Hotels, clinics and office lobbies need help at the front desk when staff are busy. They want a friendly, wheeled reception robot that greets visitors, answers questions on a portrait touchscreen and leads people to rooms it has mapped. It gestures with two arms and a head that turns and nods. It is sold from a dealer's catalogue to sites without technicians, so local staff must be able to change the battery and reach the boards. Children will pull its hands and feel round its neck. It works indoors on hard floors and short carpet, and must stop before a descending stair.

| Target | Value |
|---|---|
| Volume | 500 a year |
| Parts and assembly cost | €3,500 at most |
| Size, arms hanging | 620 wide, 650 deep, 1,650 mm high at most |
| Mass | 60 kg at most, for two people to lift |
| Speed | 1.2 m/s |
| Running time | 10 h at 50 W average |
| Floor | 10 mm sills, 1:12 ramps |
| Stopping distance, stop button at full speed | 0.7 m at most |
| Picture | at least 250 × 500 mm; top edge at most 1,300 mm up, for seated visitors |
| Gestures | arms 80° forward; head turns 40° and nods 10° each way |
| Force of a moving arm at the fingertips | 25 N at most |
| Gaps round the moving neck | 5 mm at most |
| Sideways pull on a hanging hand | 100 N without toppling or damage |
| Rearward push, without damage | 100 N on the face, 200 N on the screen |
| Existing charging station | two contacts 30 mm apart, 114 mm above the floor, 25.6 V, 5 A |

**Design reasoning**

**Standing and rolling**

Three loads shape this robot: a child pulling a hand, an adult leaning on the screen, and the floor. I drive at the mass limit of 60 kg but check toppling at a design mass of 49 kg, because less weight is worse there.

Two driven wheels on the middle line let it turn on the spot. A 1:12 ramp asks 589 N × 0.083 = 49 N, or 1.7 N·m per 140 mm wheel. Hub motors rated at 4.5 N·m cover that without a gearbox or belt, which a separate motor would need. At 1.2 m/s they turn at 164 rpm.

Four castors stand at the corners of a 328 mm square, as far out as they can swivel inside the skirt. With six wheels fixed rigidly, the foot of a ramp would leave the driven pair hanging: 164 mm × 0.083 / 2 is 7 mm of air. So each motor sits on a trailing arm that lets the wheel fall 14 mm and rise 12 mm. Its spring presses with 2.5 N/mm × 31 mm = 78 N, and with the wheel unit's own weight a tyre carries about 104 N. The arms' shaft lies ahead of the axles and 47 mm above the floor, so driving forward adds 47/72 of the thrust to the tyre load. Braking takes the same share away.

The sideways pull acts 625 mm up, which makes 62 N·m. With the castors trailing inward, their line is only 146 mm from the middle: 481 N × 0.146 m = 70 N·m. That is thin, and two independent springs would make it worse, since the far one pushes the robot over. A flat spring-steel beam therefore ties the two arms together. It adds about 7.6 N/mm between the wheels, which stand 384 mm apart, outside the castors. I estimate 70 to 78 N·m in all, still to be tested.

Each hub has a 3 N·m brake that comes on without current. Together they give 86 N at the floor, which holds the robot on the ramp. From full speed on the level at 60 kg they need 0.50 m, plus 0.12 m for a tenth of a second's delay. The floor sensor behind the screen's lower edge looks 1.1 m ahead of the castors, so a stair is seen in time. Eight drop sensors under the base cover slow moves in other directions.

**A frame under the skin**

I could let the shells carry the screen, but 200 N at mid-screen makes about 131 N·m at the top of the chassis, 216 mm up. A frame carries it more cheaply than thick mouldings. A 5 mm steel base plate and a 3 mm deck are held 130 mm apart by six posts. On the deck stands a welded column of two 25 × 2 mm square tubes. That moment gives about 50 MPa in them, so mild steel, which yields at 235, is enough. The battery lies low at the rear: 22.4 V × 30 Ah = 672 Wh against the 500 Wh needed.

The cost aim decides the skirt. Injection tools for panels up to 760 mm high would weigh heavily on 500 sets a year. Instead, front, apron and rear are vacuum formed in 3 mm ABS over one tool and routed to their outlines. Routed ABS ribs bonded into the front and the apron stiffen them, and the rear is screwed to three of these. The smaller torso, head, arm and screen shells need bosses, screw wells and locating tabs, so they are injection moulded. They part into front and back halves with draft both ways.

The skirt and the column are built separately and will not agree in height. The waist band, fixed to the column, therefore stands 7 mm deep in a recess of the hip band, with 5 mm free beneath it.

The display's picture is 290 × 568 mm, leans back 6° and ends about 1,152 mm up. Its bracket bolts to the column through sleeves that keep the tubes from being crushed.

**Arms that give way**

The cost aim also rules out driven elbows. Each arm has one driven axis at the shoulder, 1,100 mm up, and a fixed elbow bent 9°. An arm of about 1 kg held level needs some 2.5 N·m, and the servo gives 5 N·m continuously. Stalled, though, it gives 12 N·m: 23 N at 530 mm, plus 5 N from the arm's weight, which is over the limit. A friction clutch settles it without relying on software. Two faces × 0.35 × 890 N × 12 mm is 7.5 N·m, so the fingertips press with 14 N, or 19 N with the weight helping. A second encoder reads the arm itself, so its angle is known after a slip.

The sideways pull reaches the shoulder as 47 N·m. Two 6001 bearings, 31.5 mm apart between centres, take 1.5 kN each. The 12 mm shaft sees 300 to 360 MPa where its clutch flats leave 9 mm, depending on how they lie after a slip, so it is quenched and tempered 42CrMo4, which yields at 750. Inside the arm an 8 mm aluminium spine carries the load and the shells only cover it.

**The neck**

A servo directly under the head would block the cables. I put it beside a hollow spindle and drive that through 64:40 spur gears, which leaves a 16 mm bore for the leads. Two 6805 bearings take the head's load. A second servo nods the head. The head leans about 0.5 N·m on it at 15°, against 2 N·m rated. A bowl on the neck cover, turned about the nod axis, keeps the gap under the chin narrow through the whole nod.

**Wiring, building and service**

The power leads of the wheel motors and the battery stay in the base. Power and data trunks climb beside the column and pass the waist through a 40 mm grommet. The moving arms carry no wires, because the encoder heads sit on the fixed shoulder discs. The stop button cuts the motor relay, the driver's enable line and the brake current together. A knob below it lifts the brakes by cable, so a flat robot can be pushed.

Assembly runs upward: base plate with castors and wheels, deck, column, front skirt, waist, then the beam with shoulders and neck built on the bench. Chest, screen, arms and head follow. The battery, dock panel, rear skirt and back shell go on last, so they come off first. Six side screws free the rear skirt, whose stop lead and release cables then come off. Two more, reached through holes in the deck, free the battery's strap. With the dock panel and its two spacers removed, the battery slides out to the rear. The dock contacts sit behind a window in the rear skirt at the station's height and pitch.

**Check against the brief**

- Size: met, 550 × 580 × 1,500 mm against 620 × 650 × 1,650.
- Mass: met. The design mass is 49 kg; my sum of the pieces is nearer 53 kg, to be weighed.
- Speed: 17.2 rad/s × 0.07 m = 1.2 m/s, with nothing to spare, so motor speed under load is to be tested. Running time: met, 13 h.
- Ramps: met, with 2.2 of 4.5 N·m, rolling drag included, and 7 of 12 mm of wheel travel. Short carpet: its drag is to be measured. Sills: to be tested. I estimate 155 N needed against 185 N of grip.
- Stopping: 0.62 m on the level by calculation, to be tested. Down a 1:12 ramp it is missed: 43 J / (86 − 49) N + 0.12 m = 1.3 m, so before release the controller must hold the robot to 0.8 m/s there. Going forward it needs tyre friction of 0.57, so a wet floor lengthens it, and a safe speed for that has to be worked out. Stopping before stairs: to be tested.
- Picture: met, 290 × 568 mm, top edge 1,152 mm up against 1,300. Gestures: met, with 90° at the arms, 45° turn and 15° nod.
- Fingertip force: 19 N by calculation at the nominal friction, to be tested.
- Neck gaps: 1.4 to 4 mm under the chin, but missed elsewhere: about 7 mm stays open at the sides and 36 mm at the back. A child's finger can be caught there, so before release the bowl must run on round the sides and back, the head's throat close in to within 5 mm of it through the whole nod, and the torso's rim behind the neck drop clear of the longer nape, which would meet it when the head leans back; the moulds will cost more.
- Hand pull: to be tested, with little margin against toppling.
- Face and screen pushes: missed where the robot cannot roll away, because it tips first; strength to be tested. A push on the brow exceeds the nod servo's 5 N·m and drives the head back on to its stop; unless a sum shows that the servo's gears survive, its horn needs a slipping clutch, and either way the stop must be shown to bear the push.
- Charging station: met in height (114 mm), pitch (30 mm) and supply (25.6 V, 5 A). The robot's contacts lie about 14 mm behind the skirt's face, so the station's reach is to be tested. Volume: the processes suit it. Cost: not costed, so €3,500 isn't shown until quotes are in; the formed skirt and fixed elbows serve it.
- Service: battery and boards are reached from behind, the upper boards by four screws in the back shell; untrained staff have yet to try it.
- Answering and guiding: scanner and computers are drawn, the software isn't shown and needs its own tests.

The main weakness is a rearward push. If the robot cannot roll away, the sprung wheels take 208 N × 0.146 m = 30 N·m off the 70 N·m that hold it down. Its front castors then lift at about 30 N on the face or 45 N at mid-screen, and somewhat more tips it. A leaning visitor can tip the robot, and a longer base alone can't cure this: against 200 N × 0.87 m = 174 N·m, even with ballast to 60 kg, the rear castors' line would have to lie 174 / (589 − 208) = 0.46 m behind the middle, too far for 650 mm of depth. Before release the wheel arms must therefore lock whenever the robot stands, so that their springs can't lift it, and the base must reach further back, at the price of a second forming tool for the skirt. That still asks for 174 / 589 = 0.30 m behind the centre of mass; whether it fits, and the climb over sills at 60 kg, have to be worked out. None of these changes, nor those at the neck, is in the model yet: it still has the open neck gaps, the torso's high rim behind the neck, wheel arms that don't lock and the shorter base.

design.py (build123d, millimetres) builds the pieces and their assembly, and ends with product, the parts list, where each made piece names the folder of its shop programs. Its other words: bodies: what moves as one, the first standing still; joins: how the copies of a body hold; joints: a tree, each at 0 in the pose drawn; stops: copies that meet at the end of a range; couples: gears, screws, belts and cables; rolls: how it runs on the floor; springs: their two ends; cables: drawn only; order: each copy with the way it comes from, and how far; show: about six seconds of the product at work; along: threaded on before the wire is fixed; yearly: how many are made in a year; spec: the ratings, loads, sizes and flows of such a product; drives: what moves each axis; tools: tool points with their payload. Part 1 of 5:

FILE: design.py
"""Wheeled reception robot with a portrait touchscreen, two swinging arms and a turning, nodding head."""
import math
from bisect import bisect
from functools import cache
from itertools import accumulate

from build123d import *


FRONT, BACK = -1, 1
SIDES = (1, -1)  # the robot's left, then its right

# ---- Axes
WHEEL_D, WHEEL_W, TRACK = 140, 45, 384  # 5.5 inch hub motors
AXLE_Z = WHEEL_D / 2
SHOULDER_Z, ELBOW_Z, ELBOW_BEND = 1100, 882, 9
NOD_Z = 1270
ARM_BACK, ARM_FORWARD, HEAD_TURN, HEAD_NOD = 20, 90, 45, 15
DROOP, BUMP = 11, 10  # degrees that the wheel carriers swing: 14 down and 12 up at the wheel

# ---- Skins. A row: place along the axis, the two edges across it, depth to the front, depth to the back, fullness (2 is an ellipse)
SKIRT_ROWS = [(z, -half, half, deep, deep, n) for z, half, deep, n in (
    (5, 275, 290, 2.05), (40, 275, 290, 2.05), (80, 274, 288, 2.05), (122, 268, 280, 2.05), (169, 257, 266, 2.05), (216, 242, 250, 2.05),
    (262, 228, 234, 2.05), (309, 214, 219, 2.05), (356, 202, 205, 2.1), (402, 192, 192, 2.1), (449, 184, 181, 2.15), (519, 176, 167, 2.2),
    (600, 171, 155, 2.25), (690, 166, 144, 2.3), (745, 158, 135, 2.3), (788, 142, 120, 2.3), (820, 116, 99, 2.3))]
TORSO_ROWS = [(z, -half, half, front, back, n) for z, half, front, back, n in (
    (808, 117, 96, 96, 2.3), (860, 123, 102, 104, 2.3), (915, 136, 111, 114, 2.3), (970, 156, 119, 123, 2.35), (1030, 176, 123, 129, 2.4),
    (1090, 186, 120, 128, 2.4), (1135, 186, 110, 119, 2.35), (1164, 178, 98, 107, 2.25), (1184, 146, 87, 96, 2.25), (1200, 117, 77, 86, 2.25),
    (1215, 105, 66, 77, 2.2), (1226, 94, 54, 66, 2.15), (1233, 74, 36, 47, 2.1))]
HALF_HEAD = [(0, 1232, 1500, 112, 122, 2.3), (28, 1236, 1497, 111, 119, 2.3), (55, 1249, 1490, 106, 110, 2.3), (78, 1270, 1476, 95, 97, 2.25),
             (96, 1290, 1457, 79, 79, 2.2), (111, 1304, 1441, 60, 60, 2.1), (127, 1314, 1430, 32, 32, 2)]
HEAD_ROWS = [(-x, *rest) for x, *rest in HALF_HEAD[:0:-1]] + HALF_HEAD
UPPER_ARM_ROWS = [(846, 217, 233, 8, 17, 2.2), (852, 210, 241, 18, 31, 2.4), (868, 205, 246, 28, 41, 2.6), (905, 202, 250, 36, 44, 2.5),
                  (958, 195, 251, 41, 44, 2.3), (1003, 188, 251, 45, 46, 2.3), (1037, 179, 249, 49, 49, 2.2), (1070, 162, 245, 54, 54, 2.2),
                  (1100, 152, 238, 56, 56, 2.2), (1130, 150, 226, 50, 50, 2.1), (1152, 155, 211, 37, 37, 2), (1166, 166, 192, 17, 17, 2)]
FOREARM_ROWS = [(-197, 193, 245, 29, 29, 2.3), (-186, 190, 250, 33, 33, 2.3), (-155, 188, 255, 37, 37, 2.3), (-108, 190, 260, 41, 41, 2.3),
                (-62, 195, 264, 44, 44, 2.3), (-22, 199, 265, 45, 45, 2.3), (4, 206, 265, 43, 43, 2.3), (28, 218, 264, 35, 35, 2.2),
                (52, 227, 260, 25, 25, 2.1), (76, 229, 247, 11, 11, 2)]  # from the elbow
HAND_ROWS = [(-318, 214, 225, 9, 9, 2), (-311, 212, 231, 19, 19, 2.2), (-292, 212, 238, 28, 28, 2.5), (-265, 212, 242, 32, 32, 2.6),
             (-247, 207, 244, 33, 33, 2.5), (-232, 194, 245, 32, 32, 2.4), (-214, 192, 245, 29, 29, 2.3), (-197.4, 194, 244, 27, 27, 2.3)]
THUMB_ROWS = [(-306, 183, 192, 6, 6, 2), (-298, 181, 197, 11, 11, 2), (-275, 181, 200, 15, 15, 2.1), (-250, 182, 203, 18, 18, 2.1),
              (-228, 187, 210, 19, 19, 2.1), (-204, 201, 217, 13, 13, 2)]
WALL, BIG_WALL = 2.5, 3
COVE = WALL / 2  # radius of the mouldings' inside corners
SKIN_DRAFT, PIN_DRAFT, WELL_DRAFT = 2, 0.6, 1
TAB_REACH, TAB_DEEP, TAB_T, TAB_PLAY, TAB_LEAD = 4, 5, 1.1, 0.15, 10  # tabs that line up two shells

# ---- Skirt
HEM_Z, SKIRT_TOP, SKIRT_SEAM, HIP_SEAM, HIP_TOP = 25, 800, 0.4, 1.5, 815
SLOT_LOW, SLOT_HIGH, SLOT_HALF_LOW, SLOT_HALF_HIGH, SLOT_R = 95, 137, 259, 250, 10
APRON_LINE = [(0, 163), (52, 167), (100, 186), (130, 222), (143, 270), (146, 330), (146, 440), (146, 550), (150, 604), (161, 636), (182, 660)]
APRON_GAP, TRIM_W = 5.5, 22
SONAR_Z, SONAR_W, SONAR_H, SONAR_R, SONAR_PITCH, SONAR_D, SONAR_WALL = 385, 72, 36, 8, 30, 21, 2
RANGER_Z, RANGER_W, RANGER_H, RANGER_DISH = 46, 31, 9, (46, 15, 1.5)
PORT_W, PORT_H, PORT_Z, PORT_R = 124, 48, 124, 9  # window for the dock contacts and main switch
STOP_Z, RELEASE_Z, STOP_HOLE, STOP_SEAL, STOP_GRIP = 630, 555, 23, 1.5, 4.65  # stop button and brake release
LOOKOUT_Z, LOOKOUT_W, LOOKOUT_H, LOOKOUT_R, LOOKOUT_DIP = 564, 26, 16, 4, 50  # the floor sensor, behind the screen's lower edge
VENT_Z, VENT_W, VENT_H, VENT_PITCH, VENTS = 370, 90, 6, 14, 5
RIB_T, RIB_W, RIB_LAP, RIB_PLAY, RIB_END, RIB_END_PLAY = 8, 21, 28, 0.08, 38, 0.4
RIB_Z = {"hem": 75, "low": 276, "middle": 436, "high": 576, "top": 716}  # undersides
SIDE_RIBS, SIDE_SCREW_Y, SIDE_HOLE, SIDE_PILOT, SIDE_GRIP = ("hem", "middle", "high"), 14, 4.2, 12, 8  # the rear skirt's screws
HIP_LINE = {FRONT: [(0, 733), (45, 740), (95, 764), (146, 787), (175, 796)], BACK: [(0, 780), (45, 781), (95, 784), (146, 787), (175, 789)]}
HIP_FINS, HIP_FIN_DROP, HIP_SCREWS, HIP_LUG = (-80, 0, 80), 5, [(100, 10), (-100, 10), (0, -77)], 30
WAIST_SINK, WAIST_FLOAT, WAIST_GAP = 7, 5, 1  # the waist band stands this deep in the hip band, this far above its floor, and this far from its wall
WAIST_Z = HIP_TOP - WAIST_SINK
HIP_FLOOR = WAIST_Z - WAIST_FLOAT
HIP_COVE = 1  # in the narrow groove under the hip band's top

# ---- Torso
TORSO_HALF = 177
HEM_LINE = {FRONT: [(0, 858), (50, 866), (92, 892), (138, 924), (170, 945)], BACK: [(0, 848), (58, 856), (104, 884), (138, 924), (170, 975)]}
BAND_LAP, BAND_PLAY = 14, 0.4
NECK_OPENING = (80, 53)
BIB_LINE = [(0, 1138), (28, 1142), (46, 1160), (60, 1189), (77, 1210), (81, 1226), (81, 1245)]
COLLAR_Z, COLLAR_SLOPE, COLLAR_HALF, COLLAR_LOW, COLLAR_HOLE = 1212, 7, 92, 1126, 93
COLLAR_POSTS = [(58, 0), (-58, 0)]
TORSO_SCREWS = [(s * x, y, z) for x, y, z in ((130, -32, 1175), (150, -40, 1005)) for s in SIDES]  # where boss and well meet
TORSO_TABS = {FRONT: (962, 1200), BACK: (984, 1212)}  # heights
CHEST_SCREWS = [(s * 94, 1092) for s in SIDES]
CHEST_WELL_D, CHEST_WINDOW = 8.6, (134, 146)
HATCH_TOP, HATCH_W, HATCH_H, HATCH_R, HATCH_EDGE, HATCH_PROUD, HATCH_FLOOR = 1022, 106, 92, 16, 2.2, 1.5, 106
HATCH_PEGS, HATCH_PEG_TIP, HATCH_HOLE = [(-36, 1007), (36, 1007), (0, 946)], HATCH_FLOOR - 5, 7.5
SERVICE_Z, SERVICE_HOLE = HATCH_TOP - 32, (44, 26, 4)

# ---- Head
EAR_Z, EAR_ROOT, EAR_FACE, EAR_ROOT_R, EAR_R, DOME_R, DOME_H = 1372, 100, 133, 63, 57, 50, 12
EYE_X, EYE_Z, EYE_W, EYE_H, SOCKET_W, SOCKET_H, SOCKET_DEPTH = 49, 1346, 37, 48, 43, 52, 3.5
MOUTH_Z, MOUTH_W, MOUTH_H, MOUTH_R, MOUTH_T = 1273, 23, 16, 3.5, 2
NOSE_Z, NOSE_H, CHIN_Z, CHIN_H, FRINGE_H = 1305, 10, 1250, 20, 4.5
LOCKS = [((-66, 1445), (-98, 1405), (-97, 1328), 11), ((-58, 1445), (-72, 1415), (-63, 1382), 9), ((-40, 1468), (-34, 1415), (-60, 1381), 15),
         ((-17, 1472), (-5, 1420), (-27, 1388), 11), ((12, 1472), (34, 1408), (-5, 1367), 20), ((48, 1462), (54, 1410), (78, 1370), 14),
         ((72, 1445), (102, 1400), (93, 1318), 11)]  # root, bend, tip, half width
THROAT_HALF, THROAT_FRONT, THROAT_BACK, THROAT_R = 47, 57, 76, 44
THROAT_DRAFT = 3  # the throat narrows from the seam both ways, so that core and cavity shut on a slope
NAPE_SCREWS = [(s * 82, 1321) for s in SIDES]
FACE_SCREWS = [(s * x, z) for x, z in ((52, 1440), (80, 1385)) for s in SIDES]
HEAD_FRONT, HEAD_REAR = -70, 50  # faces of the head frame
HEAD_TABS = {FRONT: ((45, 0), (80, 1)), BACK: ((20, 0), (70, 0), (62, 1))}  # x, then 0 at the crown or 1 at the jaw
MIC_RING, MIC_Y, MIC_Z, MIC_TILT, SOUND_D = 27, -36, 1489.4, 16, 2  # six sound holes, and the inside of the crown under them
MIC_GASKET, MIC_GAP, MIC_SLOPE = (6, 12, 10), 7, 12  # foam rings, squeezed by 30% between the board and the sloping crown
SPEAKER_D, SPEAKER_BOX, SPEAKER_UP = 50, (54, 28), 6  # its rim lies this far inside the dome
EAR_LAND_X, EAR_LAND_LEAN = 124, 11  # the head's rim ends 0.8 thick where its seam meets an ear
GATE_FLAT = 0.6  # on the lowest point of the dome's rim, sunk in the ear ring: room for what is left of the gate
GRILLE_D, GRILLE_PITCH, GRILLE_RINGS = 2.8, 4.5, 4  # a quarter of the area before the cone is open
NECK_LOW, NECK_FLOOR, NECK_TOP, NECK_FOOT_R, NECK_R, NECK_TONGUE = 1199, 1232, 1281, 45, 40, 24
NECK_NOTCH = NOD_Z - 18
GUARD_R, GUARD_HALF, GUARD_WALL, GUARD_END, GUARD_RISE, GUARD_ROUND = 61.5, 49, 2, -3, 9, 0.8  # finger guard under the chin

# ---- Arms
ARM_FLAT, ARM_BORE, ELBOW_PLAY = 181.5, 54, 0.7
SPINE_T, SPINE_Y = 8, -12
UPPER_ARM_SCREWS = [(207, 1014), (220, 903)]
FOREARM_SCREWS = [(220, -52), (212, -176)]
CHEEK_SCREW = (252, -4, -46)  # where boss and well meet
UPPER_ARM_CREASE = [(189, 1094), (207, 1081), (222, 1043), (232, 990), (236, 945), (236, 915)]
FOREARM_CREASE, CREASE_W, CREASE_DEEP = [(239, -34), (238, -90), (235, -145), (231, -193)], 1.2, 0.6
HAND_CREASE, THUMB_NOTCH, THUMB_NOTCH_SIZE = [(231, -195), (229, -216), (225, -236), (220, -254)], (206, -257), (11, 30)
HAND_PEGS, PEG_D = [(221, -216), (226, -262)], 4
SADDLE_T, SADDLE_PLAY, SADDLE_LEAD, SADDLE_ROOT = 1.1, 0.15, 1, 0.5  # the ribs in which a hand holds the spine's edges
TONGUE_X, TONGUE_W, TONGUE_LOW = 225, 39, -27
ELBOW_LAND = {FRONT: [(195, -6.6), (205, -6.6), (235, 20)], BACK: [(-10, -6.3), (16.5, -7.1), (38, -23)]}  # (x, z) and (y, z): the rim ends 0.8 thick

# ---- Screen
SCREEN_W, SCREEN_H, SCREEN_R, SCREEN_TILT, SCREEN_Y, SCREEN_Z = 344, 624, 22, 6, -183, 870
BEZEL_DEEP, SCREEN_DEEP = 20, 36
WINDOW_W, WINDOW_H, TAB_W, TAB_H = 290, 568, 119, 13
CAMERA_UP, CAMERA_D, MIC_UP, MIC_PITCH = 298, 5, 316, 31
VESA, VESA_UP = 100, 106  # VESA 100
BEZEL_SCREWS = [(s * 159, y) for y in (-288, -96, 96, 288) for s in SIDES]
LEAD_HOLE = 30

# ---- Bosses for 3.5 mm thread-forming screws
BOSS_D, PILOT_D, WELL_D, WELL_WALL, WELL_FLOOR, SHANK_HOLE = 7, 2.9, 7.4, 1.8, 2.5, 3.8


def corners(x, y):
    return [(x, y), (-x, y), (-x, -y), (x, -y)]


def ring(radius, count, start=0):
    return [(radius * math.cos(a), radius * math.sin(a)) for a in (math.radians(start + 360 * k / count) for k in range(count))]


CLEAR = {3: 3.4, 4: 4.5, 5: 5.5, 6: 6.6}  # clearance holes
STANDOFF_HOLE, CLINCH_HOLE, INSERT_HOLE, SHEET_PILOT = 4.2, 5.4, 5, 2.8

# ---- Chassis
PLATE_Z, PLATE_T, PLATE_INSET = 70, 5, 7
PLATE_TOP = PLATE_Z + PLATE_T
EDGE_BREAK = 0.3  # on the cut edges under the base plate and the twist beam, where a hand lifts the robot; milled and not drawn
DECK_Z, DECK_T, DECK_SIZE = 205, 3, (212, 216)
DECK_TOP = DECK_Z + DECK_T
POST_X, POST_Y, POST_D = 150, 42, 15
SPIGOT_HOLE, SPIGOT_PLAY, SPIGOT_LOW, SPIGOT_HIGH = 9, 0.04, 4, 2.5
FOOT_POSTS = [(s * POST_X, y) for s in SIDES for y in (POST_Y, -POST_Y)]
POSTS = FOOT_POSTS + [(s * POST_X, 118) for s in SIDES]
SUPPORT_FOOT, SUPPORT_TOWER, SUPPORT_AXIS, SUPPORT_PITCH, SUPPORT_CLAMP = (14, 42, 6), (20, 37.5), 23, 32, 33  # SK12 shaft supports
SWING_Y, SWING_Z, SWING_D, SWING_L = -72, PLATE_Z - SUPPORT_AXIS, 12, 328  # the carriers' shaft lies ahead of the axles and below them, so that driving presses the tyres down
CARRIER_X, CARRIER_W, CARRIER_NOSE, CARRIER_PAD, CARRIER_TAIL = 150, 20, -116, 22, 35
CARRIER_LOW, CARRIER_NECK, CARRIER_BOSS, CARRIER_R = 42, 57, 12, 3.2
BUSH_D, BUSH_L, BUSH_FLANGE, BUSH_OVER, BUSH_PLAY = 16, 8, (22, 2), 0.04, 0.04  # ISO 2795 bushes are sold for an H7 seat, and run on an h6 shaft
SUPPORT_X = CARRIER_X - CARRIER_W / 2 - BUSH_FLANGE[1] - 0.1 - SUPPORT_FOOT[0] / 2
AXLE_D, AXLE_FLATS, CAP_T, CAP_GAP, CAP_PITCH = 15, 12, 12, 2, 30
CAP_Z = AXLE_Z + AXLE_FLATS / 2
TWIST_W, TWIST_T, TWIST_PITCH = 26, 2.5, 14  # 7.6 N/mm between the two wheels: they bear the robot against a push from the side
TWIST_Y = CARRIER_NOSE + TWIST_W / 2
SEAT_T, SEAT_SPIGOT, SEAT_PLAY = 3, 6, 0.6
SPRING_D, SPRING_WIRE, SPRING_COILS, SPRING_FREE = 34, 3, 11, 142  # 78 N each, and still 41 N at full droop: a tyre carries 104 N at rest
SPRING_Z, SPRING_TOP = CAP_Z + CAP_T + SEAT_T, DECK_Z - SEAT_T
SPRINGS = [(s * CARRIER_X, 0) for s in SIDES]
CASTORS, CASTOR_D, CASTOR_TRAIL, CASTOR_HOLES = corners(164, 164), 50, 18, corners(19, 19)  # as far out as they can swivel inside the skirt
BATTERY, BATTERY_Y, TRAY_T, STRAP_W, STRAP_Y, STRAP_SCREW_X = (210, 150, 110), 115, 2, 36, 100, 122
PAD, PAD_X, PAD_GAP = (30, 30, 5), 80, 3.5  # foam between battery and strap, squeezed by 30%
LIDAR_Y, LIDAR_D, LIDAR_HOLES = -222, 59, corners(24, 24)
RANGER_SCREWS = corners(22, 268)
DROPS, FLANK_DROPS = corners(110, 236), corners(226, 108)  # whichever way an edge comes, one of them is over it before a wheel
DROP_SIZE, DROP_HOLES = (30, 12, 12), [(s * 11, 0) for s in SIDES]
SPACER_H = 18
SPACER_TOP = PLATE_TOP + SPACER_H
LINER_T, LINER_HALF, LINER_BACK, LINER_PLAY = 2, 238, -84, 0.6
LINER_POSTS = [(-195, -125), (195, -125), (-62, -135), (62, -135)]
PILLARS, PILLAR_H, PILLAR_THREAD = [(0, -180)], SLOT_HIGH - SLOT_LOW, 10  # carries the slot's ceiling, in the blind sector right behind the scanner
PANEL_T, PANEL_W, PANEL_Y, PANEL_TOP, PANEL_POSTS = 2, 136, 255, 152, [(s * 50, 222) for s in SIDES]
CONTACT_Z, CONTACT_PITCH, CONTACT_SIZE, INSULATOR, INSULATOR_PITCH = 114, 30, (24, 16, 3), (80, 22, 10), 68
SWITCH_ROW, SWITCH_X, SWITCH_HOLE, RECEIVER_D = 137, 42, (28, 13), 10
RIB_SCREW_X, RIB_SCREW_INSET = (-253, -210, -85, 85, 210, 253), 17
DECK_WAYS, DECK_WAY_D, KEY_HOLE = [(s * 108, -84) for s in SIDES], 28, 12
BOWDEN_X, BOWDEN_WAYS = 128, [(s * 144, 80) for s in SIDES]  # where the release cables leave the motors, and pass the deck
GROMMET_LIP, GROMMET_WALL = 1.5, 2
DRIVER_Y, DRIVER_SIZE, DRIVER_HOLES = -124, (150, 97, 31), corners(69, 30)
POWER_Y, POWER_SIZE, POWER_HOLES, BOARD_T, STANDOFF_H = 124, (210, 116), [*corners(100, 53), (0, 53), (0, -53)], 1.6, 10
POWER_PLUGS = {"battery": (-52, 38), "wheels": (34, 38), "dock": (-99, 40), "charger": (-99, 19), "pack": (-44, 22), "stop": (28, 52), "brakes": (40, 52),
               "signals": (62, 52), "5 V": (-88, -48), "computer": (-51, -48), "chest": (-14, -48), "left servos": (23, -46), "right servos": (60, -46)}

# ---- Column and what it carries
TUBE, TUBE_WALL, TUBE_R, TUBE_X, TUBE_FRONT, TUBE_TOP = 25, 2, 3, 30, -45, 1124
TUBE_Y, TUBE_BACK = TUBE_FRONT + TUBE / 2, TUBE_FRONT + TUBE
FOOT_SIZE, FOOT_T, WAIST_PLATE, TRUNK_HOLE = (330, 124), 8, (168, 116), 40
FOOT_TOP, WAIST_PLATE_Z = DECK_TOP + FOOT_T, WAIST_Z - PLATE_T
WAIST_PIN, WAIST_PIN_L, WAIST_PIN_HOLE = 4, 40, 3.98  # ISO 2338 m6: the waist plate lies on two while it is welded
WAIST_PIN_Z = WAIST_PLATE_Z - WAIST_PIN / 2
WAIST_OPENING, WAIST_OPENING_Y, WAIST_SCREWS, TRUNK_Y = (100, 88), -8, corners(66, 40), 12
LOW_TRAY, LOW_TRAY_Z, LOW_TRAY_SCREWS = (190, 356), 430, (-160, 140)
HIGH_TRAY, HIGH_TRAY_Z, HIGH_TRAY_SCREWS = (156, 132), 972, (-8, 30)
PC_UP, PC_SIZE, PC_HOLES = 85, (170, 170), [(78.74, 80.01), (-78.74, 80.01), (-78.74, -52.07), (78.74, -74.93)]  # mini-ITX, from the parts' side, ports downward
PC_PORTS = {"supply": (55, 9, 9), "lidar": (35, 14, 12), "trunk": (-20, 14, 12), "USB": (-55, 14, 7)}  # place along the edge, width, height
PC_EDGE, PC_PORT_HIGH, PC_PORT_DEEP, PLUG_L = -84, 9, 10, 45  # below the ports 79 are free for the plugs and their bends
CONTROL_UP, CONTROL_SIZE, CONTROL_HOLES = -118, (130, 80), corners(60, 35)
CONTROL_PLUGS = {"5 V": (-51, -33), "signals": (-40, -33), "CAN": (-12, -33), "battery": (0, -33), "dock": (12, -33), "lidar": (25, -33), "front": (35, -33),
                 "USB": (-48, 33), "servos": (-28, 33), "left sonar": (-14, 33), "right sonar": (1, 33), "floor": (16, 33), "rear": (34, 33)}
ARM_BOARD_UP, ARM_BOARD_SIZE, ARM_BOARD_HOLES = 20, (120, 80), corners(55, 35)
AMP_UP, AMP_SIZE, AMP_HOLES = -44, (64, 32), [(-27, 0), (27, 0)]
ANTENNAS = [(s * 62, -44) for s in SIDES]
BEAM_T, BEAM_TOP, BEAM_HALF, BEAM_DEEP, BEAM_END_LOW, BEAM_FRONT_LOW, END_T = 3, 1143, 128, 42, 1036, 1069, 4
BEAM_FRONT = TUBE_FRONT - BEAM_T
BEAM_BOLTS, BRACKET_BOLTS, CRUSH_D, CRUSH_L = (1082, 1112), (889, 1054), 10, 24
BRACKET_T, BRACKET_W, BRACKET_H, BRACKET_FLANGE = 2.5, 124, 132, 27

# ---- Shoulder; places are along x
BIG_SERVO, BIG_SERVO_NOSE, BIG_SERVO_HOLES = (78, 43, 50), 20, [(x, s * 16) for x in (38, 52) for s in SIDES]
SERVO_PILOT, SERVO_PILOT_L = 24, 6  # centres the servo in the housing's bore
HOUSING_D, HOUSING_FLANGE_D, HOUSING_FLANGE_T, HOUSING_SPIGOT, HOUSING_HOLES = 46, 68, 6, 30, corners(11, 27)
SHAFT_D, SHAFT_HEAD_D, SHAFT_FLAT, TANG, B6001 = 12, 16.5, 4.5, 6, (12, 28, 8)
FLAT_PLAY, TANG_PLAY = 0.03, 0.1  # together 1.3 degrees of lost motion, 12 at the hand; the arm's weight takes it up as soon as it is raised
SHAFT_START, BEARING_X, DISC_X, SHAFT_END, SHAFT_THREAD = 128.5, 138, 177.5, 225, 8
DISC_D, DISC_T, LID_R, OVERRUN = 124, 3, 19, 3
STOP_R, STOP_PIN, STOP_PIN_L, STOP_PIN_HOLE = 40, 8, 24, 7.98  # ISO 2338 m6
PRESSURE_X, PRESSURE_D, PRESSURE_T, LINING_T = 181.5, 32, 3, 1
HUB_X, HUB_W, HUB_R, HUB_TAIL, HUB_SCREWS = PRESSURE_X + PRESSURE_T + LINING_T, 18, 19, 60, (28, 52)
CLUTCH_X = HUB_X + HUB_W + LINING_T + PRESSURE_T
DOWEL, DOWEL_SEAT, DOWEL_HOLE = (5.3, 7, 10), 6.98, 7.02  # hollow dowels round the spine's screws: half is pressed into the hub, half pushed into the spine
DOWEL_SLOT = 7.6  # the spine's lower hole is this long toward the upper, so the dowels' distance need not agree; its flanks still take the side pull
# DIN 2093 B25, 1.6 when free. Five in series are squeezed by 2.75 and press with 890 N: the clutch slips at 7.5 N m, and 0.1 of wear takes 2% of that
DISC_SPRING, DISC_SPRING_H, DISC_SPRINGS = (12.2, 25, 0.9), 1.05, 5
NUT_X, CLUTCH_WASHER = CLUTCH_X + DISC_SPRINGS * DISC_SPRING_H, (8.4, 16, 1.6)
MAGNET_RING, READER_R, READER_SIZE, READER_LEAD_R, READER_LEAD_D = (33, 2 * HUB_R, 1.5), 21.25, (9.5, 12, 3), 25.5, 4

# ---- Neck
SMALL_SERVO, SMALL_SERVO_NOSE, SMALL_SERVO_HOLES = (46, 28, 34), 12, [(x, s * 9.5) for x in (17, 29) for s in SIDES]
HORN_D, HORN_H, HORN_PILOT, HORN_HOLES = 24, 6, 4, ring(8.5, 4, 45)
B6805, SPINDLE_BORE, SPINDLE_LOW, SPINDLE_FLANGE = (25, 37, 7), 16, 1112, (44, 6)
NECK_HOUSING_D, NECK_FLANGE_D, NECK_FLANGE_T, NECK_SPIGOT, NECK_HOLES = 52, 73, 5, 44, ring(31, 4, 45)
NECK_BEARING_Z, NECK_CAP_Z, NECK_CAP_T, NECK_CAP, NECK_CAP_HOLES = 1147, 1185, 2, (136, 56), ring(22.3, 4, 0)
MODULE, GEAR_TEETH, PINION_TEETH, BACKLASH, GEAR_Z, GEAR_H, PINION_H, KEY = 1, 64, 40, 0.1, 1126, 11, 9, (4, 12)
PINION_X = MODULE * (GEAR_TEETH + PINION_TEETH) / 2
SECTOR_R, SECTOR_T, LOCK_NUT_H = 36, 4, 9
FORK_T, FORK_HALF, FORK_W, FORK_SCREWS = 3, 22.5, 36, corners(9.5, 12)
CRADLE_HALF, CRADLE_W, CRADLE_LOW, CRADLE_TOP, CRADLE_SCREWS = FORK_HALF + HORN_H, 32, NOD_Z - 12, 1329, corners(13, 8)
F688, NOD_SEAT, PIVOT_D, PIVOT_L = (8, 16, 5), 16.02, 7.98, 7  # both seats leave room for retaining compound
NOD_STOP_R, NOD_OVERRUN, FORK_TOP, FORK_SLEEVE = 26, 1.5, NOD_Z + 36, 5
FRAME_T, FRAME_TOP, MIC_POSTS, MIC_WAY_Y, MIC_WAY_D = 2, 1480, [(s * 26, 0) for s in SIDES], -32, 20
MIC_ROOF = MIC_GAP + BOARD_T + STANDOFF_H  # the roof's underside, below the crown

# ---- Turned outlines: (radius, place along the axis), with lead-in chamfers of C
C = 0.5
POST_L = DECK_Z - PLATE_TOP
SPIGOT_R, SEAT_R = (SPIGOT_HOLE - SPIGOT_PLAY) / 2, (SPRING_D - SEAT_PLAY) / 2 - SPRING_WIRE
POST_OUTLINE = [(SPIGOT_R - C, -SPIGOT_LOW), (SPIGOT_R, C - SPIGOT_LOW), (SPIGOT_R, 0), (POST_D / 2, 0), (POST_D / 2, POST_L),
                (SPIGOT_R, POST_L), (SPIGOT_R, POST_L + SPIGOT_HIGH - C), (SPIGOT_R - C, POST_L + SPIGOT_HIGH)]
SEAT_OUTLINE = [(SPIGOT_R - C, -SPIGOT_HIGH), (SPIGOT_R, C - SPIGOT_HIGH), (SPIGOT_R, 0), (SPRING_D / 2, 0), (SPRING_D / 2, SEAT_T), (SEAT_R, SEAT_T),
                (SEAT_R, SEAT_T + SEAT_SPIGOT / 2), (SEAT_R - 1.5, SEAT_T + SEAT_SPIGOT)]
SHAFT_OUTLINE = [(SHAFT_HEAD_D / 2 - C, SHAFT_START), (SHAFT_HEAD_D / 2, SHAFT_START + C), (SHAFT_HEAD_D / 2, BEARING_X), (SHAFT_D / 2, BEARING_X),
                 (SHAFT_D / 2, NUT_X - 0.3), (SHAFT_D / 2 - 0.3, NUT_X), (SHAFT_THREAD / 2, NUT_X), (SHAFT_THREAD / 2, SHAFT_END - 1), (SHAFT_THREAD / 2 - 1, SHAFT_END)]
SHAFT_RELIEF = (3.1, NUT_X, 3)  # radius, start, width
HOUSING_OUTLINE = [(HOUSING_SPIGOT / 2 - C, BEAM_HALF - 2), (HOUSING_SPIGOT / 2, BEAM_HALF - 2 + C), (HOUSING_SPIGOT / 2, BEAM_HALF),
                   (HOUSING_FLANGE_D / 2, BEAM_HALF), (HOUSING_FLANGE_D / 2, BEAM_HALF + HOUSING_FLANGE_T), (HOUSING_D / 2, BEAM_HALF + HOUSING_FLANGE_T),
                   (HOUSING_D / 2, DISC_X - C), (HOUSING_D / 2 - C, DISC_X)]
HOUSING_BORE = [(SERVO_PILOT / 2, BEAM_HALF - 2), (SERVO_PILOT / 2, BEARING_X), (B6001[1] / 2, BEARING_X), (B6001[1] / 2, DISC_X - C), (B6001[1] / 2 + C, DISC_X)]
NECK_OUTLINE = [(NECK_SPIGOT / 2 - C, BEAM_TOP - 2.5), (NECK_SPIGOT / 2, BEAM_TOP - 2.5 + C), (NECK_SPIGOT / 2, BEAM_TOP), (NECK_FLANGE_D / 2, BEAM_TOP),
                (NECK_FLANGE_D / 2, BEAM_TOP + NECK_FLANGE_T), (NECK_HOUSING_D / 2, BEAM_TOP + NECK_FLANGE_T),
                (NECK_HOUSING_D / 2, NECK_CAP_Z - C), (NECK_HOUSING_D / 2 - C, NECK_CAP_Z)]
NECK_BORE = [(16.5, BEAM_TOP - 2.5), (16.5, NECK_BEARING_Z), (B6805[1] / 2, NECK_BEARING_Z), (B6805[1] / 2, NECK_CAP_Z - C), (B6805[1] / 2 + C, NECK_CAP_Z)]
SPINDLE_OUTLINE = [(B6805[0] / 2 - 1, SPINDLE_LOW), (B6805[0] / 2, SPINDLE_LOW + 1), (B6805[0] / 2, NECK_CAP_Z), (14.25, NECK_CAP_Z),
                   (14.25, NECK_FLOOR - SPINDLE_FLANGE[1]), (SPINDLE_FLANGE[0] / 2, NECK_FLOOR - SPINDLE_FLANGE[1]),
                   (SPINDLE_FLANGE[0] / 2, NECK_FLOOR - C), (SPINDLE_FLANGE[0] / 2 - C, NECK_FLOOR)]
SPINDLE_RELIEF = (11.4, GEAR_Z - SECTOR_T - 2, 3)
KEY_Z = GEAR_Z - SECTOR_T + 1.5
SLEEVES = {  # bore, outside, length
    "shoulder inner": (12.1, 16, DISC_X - BEARING_X - 2 * B6001[2]), "shoulder outer": (24, 27.9, DISC_X - BEARING_X - 2 * B6001[2]),
    "clutch": (12.1, 16, PRESSURE_X - DISC_X), "pivot": (4.2, PIVOT_D, PIVOT_L),
    "neck inner": (25.1, 28.5, NECK_CAP_Z - NECK_BEARING_Z - 2 * B6805[2]), "neck outer": (33, 36.9, NECK_CAP_Z - NECK_BEARING_Z - 2 * B6805[2]),
    "gear": (25.1, 28.5, NECK_BEARING_Z - GEAR_Z - GEAR_H)}


# ======== Modelling helpers

X, Y, Z = Vector(1, 0, 0), Vector(0, 1, 0), Vector(0, 0, 1)
MIN_Z = (Align.CENTER, Align.CENTER, Align.MIN)


def at(point, way=Z, x_dir=None):
    """A place whose z axis points the given way."""
    return Location(Plane(origin=point, z_dir=way, x_dir=x_dir))


def tan(degrees):
    return math.tan(math.radians(degrees))


def block(x0, x1, y0, y1, z0, z1):
    return Solid.make_box(abs(x1 - x0), abs(y1 - y0), abs(z1 - z0), Plane((min(x0, x1), min(y0, y1), min(z0, z1))))


def rod(d, start, way, length, draft=0):
    """A round bar from start; with draft it widens along its way."""
    plane = Plane(at(start, way) * Rot(0, 0, 40))
    return Solid.make_cone(d / 2, d / 2 + length * tan(draft), length, plane) if draft else Solid.make_cylinder(d / 2, length, plane)


def smooth(knots, values):
    """The natural cubic spline through values at knots, as a function."""
    steps = [b - a for a, b in zip(knots, knots[1:])]
    upper, right, bend = [0], [0], [0] * len(knots)
    for i in range(1, len(steps)):
        pivot = 2 * (steps[i - 1] + steps[i]) - steps[i - 1] * upper[-1]
        turn = 6 * ((values[i + 1] - values[i]) / steps[i] - (values[i] - values[i - 1]) / steps[i - 1])
        upper.append(steps[i] / pivot)
        right.append((turn - steps[i - 1] * right[-1]) / pivot)
    for i in range(len(steps) - 1, 0, -1):
        bend[i] = right[i] - upper[i] * bend[i + 1]

    def value(s):
        i = min(max(bisect(knots, s) - 1, 0), len(steps) - 1)
        b = (s - knots[i]) / steps[i]
        a = 1 - b
        return a * values[i] + b * values[i + 1] + ((a ** 3 - a) * bend[i] + (b ** 3 - b) * bend[i + 1]) * steps[i] ** 2 / 6
    return value


def ease(t):
    t = min(max(t, 0), 1)
    return t * t * (3 - 2 * t)


def root(function, low, high):
    rising = function(high) > function(low)
    for _ in range(40):
        middle = (low + high) / 2
        low, high = (low, middle) if (function(middle) > 0) == rising else (middle, high)
    return low


class Skin:
    """A sculpted surface through rows, parted at y = 0 into a front and a back half that both have draft along y."""

    def __init__(self, rows, along=Z, across=X, shut=(False, False), stations=26, spots=16, swell=None, relief=None):
        run = [0, *accumulate(math.hypot(b[0] - a[0], max(abs(v - u) for u, v in zip(a[1:5], b[1:5]))) for a, b in zip(rows, rows[1:]))]
        self.columns = [smooth([s / run[-1] for s in run], column) for column in zip(*rows)]
        self.along, self.across, self.shut, self.stations, self.spots = along, across, shut, stations, spots
        self.swell, self.relief = swell, relief

    def plain(self, s, t, side):
        place, low, high, front, back, n = (column(s) for column in self.columns)
        c, v = math.cos(math.pi * t), math.sin(math.pi * t)
        r = (abs(c) ** n + abs(v) ** n) ** (-1 / n)
        deep = (front if side == FRONT else back) * r * v
        p = self.along * place + self.across * ((low + high) / 2 + ((high - low) / 2 - tan(SKIN_DRAFT) * deep) * r * c) + Y * (side * deep)
        return p + Y * (side * self.swell(p)) if self.swell else p

    def point(self, s, t, side, depth=0):
        """The point at s along and t round the half, depth under the surface."""
        p = self.plain(s, t, side)
        lift = self.relief(p) if self.relief else 0
        if depth:
            normal = (self.plain(s + 1e-4, t, side) - p).cross(self.plain(s, t + 1e-4, side) - p).normalized()
            p += normal * (depth * side * self.along.cross(self.across).Y)
        return p + Y * (side * lift)

    def find(self, place, offset, side, depth=0):
        """The surface's point at that place along and offset across, as a plane that faces outward."""
        s = root(lambda s: self.columns[0](s) - place, 0, 1)
        t = root(lambda t: self.plain(s, t, side).dot(self.across) - offset, 0, 1)
        return self.facing(s, t, side, depth)

    def near_rim(self, place, y, t, side):
        """The same, y from the parting, beside the rim at t = 0 or 1."""
        s = root(lambda s: self.columns[0](s) - place, 0, 1)
        return self.facing(s, root(lambda u: side * self.plain(s, u, side).Y - y, t, 0.5), side)

    def facing(self, s, t, side, depth=0):
        p = self.point(s, t, side)
        normal = (self.point(s + 0.01, t, side) - self.point(s - 0.01, t, side)).cross(self.point(s, t + 0.01, side) - self.point(s, t - 0.01, side)).normalized()
        normal *= math.copysign(1, normal.Y * side)
        return Plane(origin=p - normal * depth, z_dir=normal, x_dir=Z.cross(normal))

    def outline(self, s, side, depth, past, end, lean):
        """One half section. Its tips lie past the parting; at an end of the skin it is laid flat."""
        points = [self.point(s, k / self.spots, side, depth) for k in range(self.spots + 1)]
        ways = [(self.point(s, t + 1e-3, side, depth) - self.point(s, t, side, depth)) * (1e3 / self.spots) for t in (1e-3, 0.998)]
        for k, way in zip((0, -1), ways):
            points[k] += way * ((-side * past - points[k].Y) / way.Y)
        if end and self.shut[end > 0]:
            level = self.columns[0](s) - end * depth * 0.9
            points = [p + self.along * (level - end * lean * side * p.Y - p.dot(self.along)) for p in points]
        elif end:
            level = self.columns[0](s) + end * abs(depth) * 0.4
            slopes = [self.point(s + 1e-3, k / self.spots, side, depth) - self.point(s, k / self.spots, side, depth) for k in range(self.spots + 1)]
            tips = points[0].Y
            points = [p + w * ((level - p.dot(self.along)) / w.dot(self.along)) for p, w in zip(points, slopes)]
            points[0], points[-1] = (Vector(p.X, tips, p.Z) for p in (points[0], points[-1]))
        if end:
            ways = [w - self.along * (w.dot(self.along) + end * lean * side * w.Y * self.shut[end > 0]) for w in ways]
        return points, ways

    @cache
    def body(self, side, depth=0, low=0, high=1, past=0.3, ridge=True):
        """The solid under the skin at that depth: one half, which reaches past the parting by a share of the depth, or with side 0 the whole,
        with or without the faint ridge that the draft leaves along the parting."""
        wires = []
        for k in range(self.stations + 1):
            s, end = low + (high - low) * k / self.stations, (k == self.stations) - (k == 0)
            halves = [self.outline(s, one, depth, past * max(depth, 0) * abs(side), end, tan(SKIN_DRAFT) * abs(side)) for one in ([side] if side else [FRONT, BACK])]
            halves = halves if ridge else [(points, [Y * way.Y for way in ways]) for points, ways in halves]
            wires.append(Wire([Edge.make_spline(points, ways, parameters=list(range(len(points))), scale=False) for points, ways in joined(halves)]))
        if not side:
            return Solid.make_loft(wires)
        skin = Shell.make_loft(wires).face()
        *ends, rim, other_rim = skin.edges().sort_by(lambda edge: side * (edge @ 0.5).Y, reverse=True)
        chords = [Edge.make_line(edge @ 0, edge @ 1) for edge in ends]
        flats = [Face(Wire([edge, chord])) for edge, chord in zip(ends, chords)] + [Face(Wire([rim, chords[0], other_rim, chords[1]]))]
        return Solid(Shell([skin, *flats])).fix()


def joined(halves):
    """Half sections with their tips made to meet."""
    for tip in (0, -1):
        halves[0][0][tip] = halves[-1][0][tip] = (halves[0][0][tip] + halves[-1][0][tip]) / 2
    return halves


def features(p):
    """How far nose, cheeks and chin stand out from the plain head."""
    x, z = p.X, p.Z
    bump = lambda dx, wide, dz, high: math.exp(-(dx / wide) ** 2 - (dz / high) ** 2)
    lift = NOSE_H * bump(x, 12, z - NOSE_Z, 26 if z > NOSE_Z else 10) + CHIN_H * bump(x, 44, z - CHIN_Z, 30)
    lift += 5 * bump(abs(x) - 52, 32, z - 1292, 26) - 2 * bump(abs(x) - EYE_X, 30, z - EYE_Z, 30)
    return lift * ease((-p.Y - 4) / 50)


def fringe(p):
    """How far the locks of hair stand out from the brow."""
    x, z = p.X, p.Z
    hair = ease((z - 1425) / 45)
    for start, bend, tip, half in LOCKS:
        t = root(lambda t: (1 - t) ** 2 * start[1] + 2 * t * (1 - t) * bend[1] + t * t * tip[1] - z, 0, 1)
        middle = (1 - t) ** 2 * start[0] + 2 * t * (1 - t) * bend[0] + t * t * tip[0]
        width = half * (1 - t ** 3) ** 0.8 + 3
        hair += (1 - hair) * ease(1.5 * (1 - abs(x - middle) / width)) * ease((1 - t) / 0.25)
    return FRINGE_H * hair * ease((-p.Y - 8) / 50)


SKIRT = Skin(SKIRT_ROWS, stations=32, spots=20)
TORSO = Skin(TORSO_ROWS, stations=36, spots=20)
SKULL = Skin(HEAD_ROWS, X, Z, stations=24)
FACE = Skin(HEAD_ROWS, X, Z, stations=84, spots=72, swell=features, relief=fringe)
UPPER_ARM = Skin(UPPER_ARM_ROWS, shut=(True, True), stations=32, spots=12)
FOREARM = Skin(FOREARM_ROWS, stations=24, spots=12)
HAND = Skin(HAND_ROWS, shut=(True, False), stations=20, spots=12)
THUMB = Skin(THUMB_ROWS, shut=(True, True), stations=14, spots=10)

ELBOW = Pos(0, 0, ELBOW_Z) * Rot(-ELBOW_BEND, 0, 0)
SCREEN = Pos(0, SCREEN_Y, SCREEN_Z) * Rot(90 - SCREEN_TILT, 0, 0)  # z toward the visitor, y up the screen


def seam(half_line, shift=0):
    """A line across the robot, symmetric about x = 0, moved square to itself by shift (upward or inward)."""
    points = [Vector(-x, 0, z) for x, z in half_line[:0:-1]] + [Vector(x, 0, z) for x, z in half_line]
    line = Edge.make_spline(points)
    if not shift:
        return line
    return Edge.make_spline([line @ (k / 60) + (line % (k / 60)).cross(Y) * shift for k in range(61)])


def beyond_seam(half_line, level, shift=0, y0=-400, y1=400):
    """All that lies between a seam and the height level, from y0 to y1."""
    line = seam(half_line, shift)
    a, b = line @ 0, line @ 1
    rest = Wire.make_polygon([b, Vector(b.X, 0, level), Vector(a.X, 0, level), a], close=False)
    return Solid.extrude(Face(Wire([line, *rest.edges()])).moved(Pos(0, y0, 0)), Y * (y1 - y0))


def along_seam(half_line, width):
    """A band of that width along a seam, through the front half."""
    a, b = seam(half_line, width / 2), seam(half_line, -width / 2)
    stretches = [Edge.make_spline([line @ ((k + j / 5) / 15) for j in range(6)]) for line in (a, b) for k in range(15)]
    band = Face(Wire([*stretches, Edge.make_line(a @ 1, b @ 1), Edge.make_line(b @ 0, a @ 0)]))
    return Solid.extrude(band.moved(Pos(0, -0.5, 0)), Y * -400)


def drafted_side(x, side, inward):
    """All beyond the plane at x, which leans with draft from the parting; inward is the way to the body."""
    lean = inward * tan(1) * 200
    outline = [(x - lean, -side * 200), (x + lean, side * 200), (x - inward * 100, side * 200), (x - inward * 100, -side * 200)]
    return Solid.extrude(Face(Wire.make_polygon([(u, v, 700) for u, v in outline])), Z * 700)


def rounded_triangle(width, height, radius, grow=0):
    """Point down, with the middle of its top edge at the origin."""
    with BuildSketch() as sketch:
        Polygon((radius - width / 2, -radius), (0, radius - height), (width / 2 - radius, -radius), align=None)
        offset(amount=radius + grow)
    return sketch.sketch.face()


def rounded_rectangle(width, height, radius):
    with BuildSketch() as sketch:
        RectangleRounded(width, height, radius)
    return sketch.sketch.face()


def prism(face, place, length, draft=0):
    """The face at that place, drawn along its z; with draft it narrows."""
    face = face if face.normal_at().Z > 0 else -face
    solid = Solid.extrude_taper(face, Z * length, draft) if draft else Solid.extrude(face, Z * length)
    return solid.moved(place)


def oval(width, height, place, length, grow):
    """An elliptic plug along the place's z, which widens by grow a side."""
    ends = [Wire([Edge.make_ellipse(width / 2 + g, height / 2 + g, Plane.XY.offset(z))]) for g, z in ((0, 0), (grow, length))]
    return Solid.make_loft(ends, ruled=True).moved(place)


def boss(start, way, reach=90):
    return rod(BOSS_D, start, way, reach, PIN_DRAFT)


def fins(start, span=9, reach=60, thick=1.4):
    """A cross of ribs from start toward the wall behind it."""
    return [prism(rounded_rectangle(*size, 0.5), at(start, Y, X), reach, -PIN_DRAFT) for size in ((span, thick), (thick, span))]


def wedge(place, low, high, foot, head):
    """A drafted fin along the place's z, from low to high; foot and head are its ends along x at those heights."""
    ends = [(foot, TAB_T / 2, low), (head, TAB_T / 2 + (high - low) * tan(PIN_DRAFT), high)]
    return Solid.make_loft([Wire.make_polygon([(a, -half, z), (b, -half, z), (b, half, z), (a, half, z)]) for (a, b), half, z in ends], ruled=True).moved(place)


def tab(skin, place, t, side, wall, reach=50):
    """A fin inside a shell's rim. Its tapered tip runs past the parting and lines up the other half."""
    s = root(lambda s: skin.columns[0](s) - place, 0, 1)
    rim, inner = skin.point(s, t, side), skin.point(s, t, side, wall)
    inward = Vector(inner.X - rim.X, 0, inner.Z - rim.Z).normalized()
    back = lambda z: wall + TAB_PLAY - z * tan(TAB_LEAD)
    return wedge(at((rim.X, 0, rim.Z), Y * side, inward), -TAB_REACH, reach, (back(-TAB_REACH), wall + TAB_DEEP), (back(reach), wall + TAB_DEEP + 0.6))


def crease(line, body):
    """A fine groove in a back shell, along a line of (x, z)."""
    middle = Edge.make_spline([Vector(x, 1, z) for x, z in line])
    a, b = (Edge.make_spline([middle @ (k / 12) + (middle % (k / 12)).cross(Y) * (s * CREASE_W / 2) for k in range(13)]) for s in SIDES)
    band = Face(Wire([a, Edge.make_line(a @ 1, b @ 1), b, Edge.make_line(b @ 0, a @ 0)]))
    return Solid.extrude(band, Y * 80) - body.moved(Pos(0, -CREASE_DEEP, 0))


def pilot(start, way, reach=40):
    return rod(PILOT_D, start, way, reach, -PIN_DRAFT)


def well_tube(start, way, bore=WELL_D, share=1, reach=130):
    """The outside of a screw well that stands on start; with share 0.5, the middle of its wall."""
    return rod(bore + 2 * WELL_WALL * share, Vector(start) + way * WELL_FLOOR * (1 - share), way, reach, WELL_DRAFT)


def well_bore(start, way, bore=WELL_D, hole=SHANK_HOLE, reach=130):
    return [rod(bore, Vector(start) + way * WELL_FLOOR, way, reach, WELL_DRAFT), rod(hole, Vector(start) - way, way, WELL_FLOOR + 2)]


def past_parting(body, side):
    """A half body and all beyond its parting, for wells that reach into the other half."""
    return body + block(-400, 400, -side * 100, side * 0.2, -400, 1600)


def coved(body, way, radius=COVE):
    """The body with the edges of its last face toward way rounded: the room in a moulding."""
    with BuildPart() as room:
        add(body)
        fillet(room.faces().sort_by(Axis((0, 0, 0), way))[-1].edges(), radius)
    return room.part


def clipped(features, body):
    """The features, ended inside the wall of a shell."""
    return [solid for feature in features for solid in (feature & body).solids()]


# ======== Skirt: vacuum-formed ABS, routed

def skirt_half():
    """All three panels are formed over one tool; the rear one is turned round when it is fitted."""
    return (SKIRT.body(FRONT) - SKIRT.body(FRONT, BIG_WALL)) & block(-300, 300, -300, -SKIRT_SEAM / 2, HEM_Z, SKIRT_TOP)


def laser_slot():
    with BuildSketch() as slot:
        Polygon((-SLOT_HALF_LOW, SLOT_LOW), (SLOT_HALF_LOW, SLOT_LOW), (SLOT_HALF_HIGH, SLOT_HIGH), (-SLOT_HALF_HIGH, SLOT_HIGH), align=None)
        fillet(slot.vertices(), SLOT_R)
    return slot.sketch.face()


FROM_FRONT, FROM_BACK = Location(Plane.XZ), Pos(0, 400, 0) * Location(Plane.XZ)  # sketch x and y are the robot's x and z
RANGER_Y = SKIRT.find(RANGER_Z, 0, FRONT).origin.Y
SONAR = SKIRT.find(SONAR_Z, 0, FRONT)
STOP, RELEASE = (SKIRT.find(z, 0, BACK, 0.2 - STOP_SEAL) for z in (STOP_Z, RELEASE_Z))
STOP_HOLE_Z, RELEASE_HOLE_Z = ((seat.origin - seat.z_dir * BIG_WALL / 2).Z for seat in (STOP, RELEASE))
LOOKOUT_Y = SKIRT.find(LOOKOUT_Z - LOOKOUT_H / 2, 0, FRONT).origin.Y


def side_spots(side):
    """Where the rear skirt's screws enter, rib by rib: square to the skin, and so high that the middle of the thread lies in the middle of the rib."""
    spot = lambda z, t: SKIRT.near_rim(z, SIDE_SCREW_Y, t, side)
    raised = lambda z, t: spot(z + SIDE_GRIP * spot(z, t).z_dir.Z, t)
    return {rib: [raised(RIB_Z[rib] + RIB_T / 2, t) for t in (0, 1)] for rib in SIDE_RIBS}

def ranger_window():
    dish = prism(rounded_rectangle(*RANGER_DISH[:2], RANGER_DISH[1] / 2 - 0.01), FROM_FRONT * Pos(0, RANGER_Z, -RANGER_Y - RANGER_DISH[2]), 10)
    return [dish, prism(rounded_rectangle(RANGER_W, RANGER_H, 3), FROM_FRONT * Pos(0, RANGER_Z), 400)]


def make_skirt_front():
    with BuildPart() as skirt:
        add(skirt_half())
        add(beyond_seam(APRON_LINE, 900, -APRON_GAP / 2), mode=Mode.SUBTRACT)
        add(prism(laser_slot(), FROM_FRONT, 400), mode=Mode.SUBTRACT)
        add(ranger_window(), mode=Mode.SUBTRACT)
    return skirt.part


def make_apron():
    with BuildPart() as apron:
        add(skirt_half())
        add(beyond_seam(APRON_LINE, 900, APRON_GAP / 2), mode=Mode.INTERSECT)
        add(beyond_seam(HIP_LINE[FRONT], 900, -HIP_SEAM), mode=Mode.SUBTRACT)
        add(prism(rounded_rectangle(SONAR_W, SONAR_H, SONAR_R), FROM_FRONT * Pos(0, SONAR_Z), 400), mode=Mode.SUBTRACT)
        add(prism(rounded_rectangle(LOOKOUT_W, LOOKOUT_H, LOOKOUT_R), FROM_FRONT * Pos(0, LOOKOUT_Z), 400), mode=Mode.SUBTRACT)
    return apron.part


def make_skirt_rear():
    """The service cover: six screws at its sides, and it draws off straight to the rear while the robot stands.
    Once it is a hand's width out, the stop lead unplugs and the release cables unhook from their knob."""
    with BuildPart() as skirt:
        add(skirt_half())
        add(beyond_seam(HIP_LINE[BACK], 900, -HIP_SEAM), mode=Mode.SUBTRACT)
        with BuildSketch(Plane.XZ):
            with Locations((0, PORT_Z)):
                RectangleRounded(PORT_W, PORT_H, PORT_R)
            with Locations([(0, VENT_Z + k * VENT_PITCH) for k in range(VENTS)]):
                SlotOverall(VENT_W, VENT_H)
            with Locations((0, STOP_HOLE_Z), (0, RELEASE_HOLE_Z)):
                Circle(STOP_HOLE / 2)
        extrude(amount=300, mode=Mode.SUBTRACT)
        add(ranger_window(), mode=Mode.SUBTRACT)
        add([hole for spots in side_spots(FRONT).values() for spot in spots for hole in holes(SIDE_HOLE, [(0, 0)], spot, 6)], mode=Mode.SUBTRACT)
    return skirt.part


def make_apron_trim():
    """Black T-section strip: its web fills the joint round the apron, and its flange is bonded behind both panels."""
    with BuildPart() as trim:
        add((SKIRT.body(FRONT, BIG_WALL + 0.1) - SKIRT.body(FRONT, BIG_WALL + 1.6)) & along_seam(APRON_LINE, TRIM_W))
        add((SKIRT.body(FRONT, 0.6) - SKIRT.body(FRONT, BIG_WALL + 0.9)) & along_seam(APRON_LINE, APRON_GAP - 0.4))
        add(block(-300, 300, -300, -3, 0, 900), mode=Mode.INTERSECT)
    return trim.part


def sonar_body(depth):
    """The bezel's cup along y; its face follows the apron."""
    cup = prism(rounded_rectangle(SONAR_W - 0.1 - 2 * depth, SONAR_H - 0.1 - 2 * depth, SONAR_R - depth),
                FROM_FRONT * Pos(0, SONAR_Z, -SONAR.origin.Y - 14 - depth), 30, 0.6)
    return cup & SKIRT.body(FRONT, depth)


SONAR_SEAT = SONAR.origin.Y + 4.5
SONARS = [(s * SONAR_PITCH / 2, SONAR_SEAT, SONAR_Z) for s in SIDES]


def make_sonar_bezel():
    with BuildPart() as room:
        add(sonar_body(SONAR_WALL))
        add([rod(SONAR_D + 3.6, Vector(p) + Y * 6, -Y, 20, 1) for p in SONARS], mode=Mode.SUBTRACT)
        fillet(room.faces().filter_by(GeomType.BSPLINE).sort_by(SortBy.AREA)[-1].edges(), SONAR_WALL / 2)
    with BuildPart() as bezel:
        add(sonar_body(0))
        add(room.part, mode=Mode.SUBTRACT)
        add([rod(SONAR_D, p, -Y, 20, 1) for p in SONARS], mode=Mode.SUBTRACT)
        add([rod(SONAR_D - 3, Vector(p) - Y, Y, 8, 1) for p in SONARS], mode=Mode.SUBTRACT)
    return bezel.part


# ======== Waist and torso: moulded ABS

def hip_body(depth):
    """The hip band carries the skirt's skin on, flush, above a seam."""
    return SKIRT.body(0, depth, 0.8, 1, ridge=not depth) & block(-300, 300, -300, 300, 715 - depth, HIP_TOP - depth)


def waist_body(depth):
    """The waist band runs up inside the torso shells."""
    return TORSO.body(0, depth + BIG_WALL + BAND_PLAY, 0, 0.35, ridge=not depth) & block(-300, 300, -300, 300, WAIST_Z + depth, 950 + depth)


def skin_points(skin, z, side, depth):
    """Points of a skin's outline at a height, depth inside it, laid on z = 0."""
    at_height = lambda height, t: skin.point(root(lambda s: skin.columns[0](s) - height, 0, 1), t, side, depth)
    points = [at_height(2 * z - at_height(z, k / 24).Z, k / 24) for k in range(25)]
    return [Vector(p.X, p.Y * (0 < k < 24), 0) for k, p in enumerate(points)]


def skin_line(skin, z, side, depth):
    return Edge.make_spline(skin_points(skin, z, side, depth))


def skin_plan(skin, z, depth):
    return Face(Wire([skin_line(skin, z, FRONT, depth), skin_line(skin, z, BACK, depth)]))


def hip_recess(grow):
    """The waist band stands in it without touching, so the column's length and the skirt's need not agree."""
    outlines = []
    for z in (HIP_FLOOR - grow, HIP_TOP + 1):
        depth = BIG_WALL + BAND_PLAY - WAIST_GAP - grow + (HIP_TOP - z) * tan(SKIN_DRAFT)
        front, back = (skin_points(TORSO, HIP_TOP, side, depth) for side in (FRONT, BACK))
        loop = Edge.make_spline([p + Z * z for p in front + back[-2:0:-1]], periodic=True)
        outlines.append(Wire([loop.trim(k / 4, (k + 1) / 4) for k in range(4)]))
    return coved(Solid.make_loft(outlines, ruled=True), -Z, COVE + grow)


HIP_WELLS = [(x, y, RIB_Z["top"] + RIB_T) for x, y in HIP_SCREWS]


def below_hip_line():
    return [beyond_seam(HIP_LINE[FRONT], 600, y1=-1), beyond_seam(HIP_LINE[BACK], 600, y0=-2)]


def above_waist_line():
    return beyond_seam(HEM_LINE[FRONT], 1000, BAND_LAP)


def hip_fin(x, side):
    """Hangs behind the top edge of a skirt panel, against the face that the forming tool makes exact."""
    line = seam(HIP_LINE[side], -HIP_SEAM)
    z = (line @ root(lambda t: (line @ t).X - x, 0, 1)).Z
    skin = SKIRT.find(z, x, side)
    level = Vector(skin.z_dir.X, skin.z_dir.Y, 0)
    back, top = BIG_WALL / level.length + 3 * TAB_PLAY, HIP_TOP - z
    return wedge(at(skin.origin, Z, -level), -HIP_FIN_DROP, top, (back + 0.1, back + TAB_DEEP + 2), (back - top * tan(PIN_DRAFT) / 2, back + TAB_DEEP + 3))


def make_hip_band():
    """Stands on the skirt's top rib by three screw wells, so its seam to the panels depends on the skirt alone."""
    with BuildPart() as band:
        add(hip_body(0))
        add(coved(hip_body(WALL) - hip_recess(WALL), Z, HIP_COVE), mode=Mode.SUBTRACT)
        add(below_hip_line(), mode=Mode.SUBTRACT)
        add(clipped([hip_fin(x, side) for x in HIP_FINS for side in (FRONT, BACK)], hip_body(WALL / 2)))
        add([well_tube(p, Z, reach=HIP_FLOOR - p[2]) for p in HIP_WELLS])
        add(hip_recess(0), mode=Mode.SUBTRACT)
        add([cut for p in HIP_WELLS for cut in well_bore(p, Z, reach=HIP_FLOOR - p[2])], mode=Mode.SUBTRACT)
        with BuildSketch(Plane.XY.offset(HIP_FLOOR)):
            RectangleRounded(WAIST_PLATE[0] + 10, WAIST_PLATE[1] + 10, 21)
        extrude(amount=WALL + 1, both=True, mode=Mode.SUBTRACT)
    return band.part


def make_waist_band():
    with BuildPart() as band:
        add(waist_body(0))
        add(coved(waist_body(WALL), -Z), mode=Mode.SUBTRACT)
        add(above_waist_line(), mode=Mode.SUBTRACT)
        with BuildSketch(Plane.XY.offset(WAIST_Z)):
            with Locations((0, WAIST_OPENING_Y)):
                RectangleRounded(*WAIST_OPENING, 8)  # way for the column and the trunks
            with Locations(WAIST_SCREWS):
                Circle(CLEAR[4] / 2)
        extrude(amount=WALL + 1, both=True, mode=Mode.SUBTRACT)
    return band.part


@cache
def torso_body(side, depth):
    return TORSO.body(side, depth).cut(*(drafted_side(s * (TORSO_HALF - depth), side, -s) for s in SIDES))


def torso_openings(side):
    shoulders = rod(HOUSING_D + 1, (-200, 0, SHOULDER_Z), X, 400) + rod(2 * READER_LEAD_D, (-200, 0, SHOULDER_Z + READER_LEAD_R), X, 400)
    return [beyond_seam(HEM_LINE[side], 700), shoulders, oval(2 * NECK_OPENING[0], 2 * NECK_OPENING[1], Pos(0, 0, 1205), 80, 0)]


def torso_tabs(side):
    return clipped([tab(TORSO, z, t, side, BIG_WALL) for z in TORSO_TABS[side] for t in (0, 1)], past_parting(torso_body(side, BIG_WALL / 2), side))


CHEST_WELLS = [(x, BEAM_FRONT, z) for x, z in CHEST_SCREWS]


def make_chest():
    with BuildPart() as chest:
        add(torso_body(FRONT, 0))
        add(torso_body(FRONT, BIG_WALL), mode=Mode.SUBTRACT)
        add(torso_tabs(FRONT))
        add(clipped([boss(p, -Y) for p in TORSO_SCREWS] + [well_tube(p, -Y, CHEST_WELL_D) for p in CHEST_WELLS], torso_body(FRONT, BIG_WALL / 2)))
        add(clipped([pilot(p, -Y) for p in TORSO_SCREWS], torso_body(FRONT, BIG_WALL / 2)), mode=Mode.SUBTRACT)
        add([cut for p in CHEST_WELLS for cut in well_bore(p, -Y, CHEST_WELL_D, 4.5)], mode=Mode.SUBTRACT)
        add(torso_openings(FRONT), mode=Mode.SUBTRACT)
        add(beyond_seam(BIB_LINE, 1300), mode=Mode.SUBTRACT)
        add(prism(rounded_rectangle(*CHEST_WINDOW, 6), FROM_FRONT * Pos(0, MOUNT.position.Z, 80), 80), mode=Mode.SUBTRACT)
    return chest.part


def hatch_pocket(grow, floor):
    """The recess in the back, from its floor outward."""
    return prism(rounded_triangle(HATCH_W, HATCH_H, HATCH_R, grow), at((0, floor, HATCH_TOP), Y, -X), 40, -1)
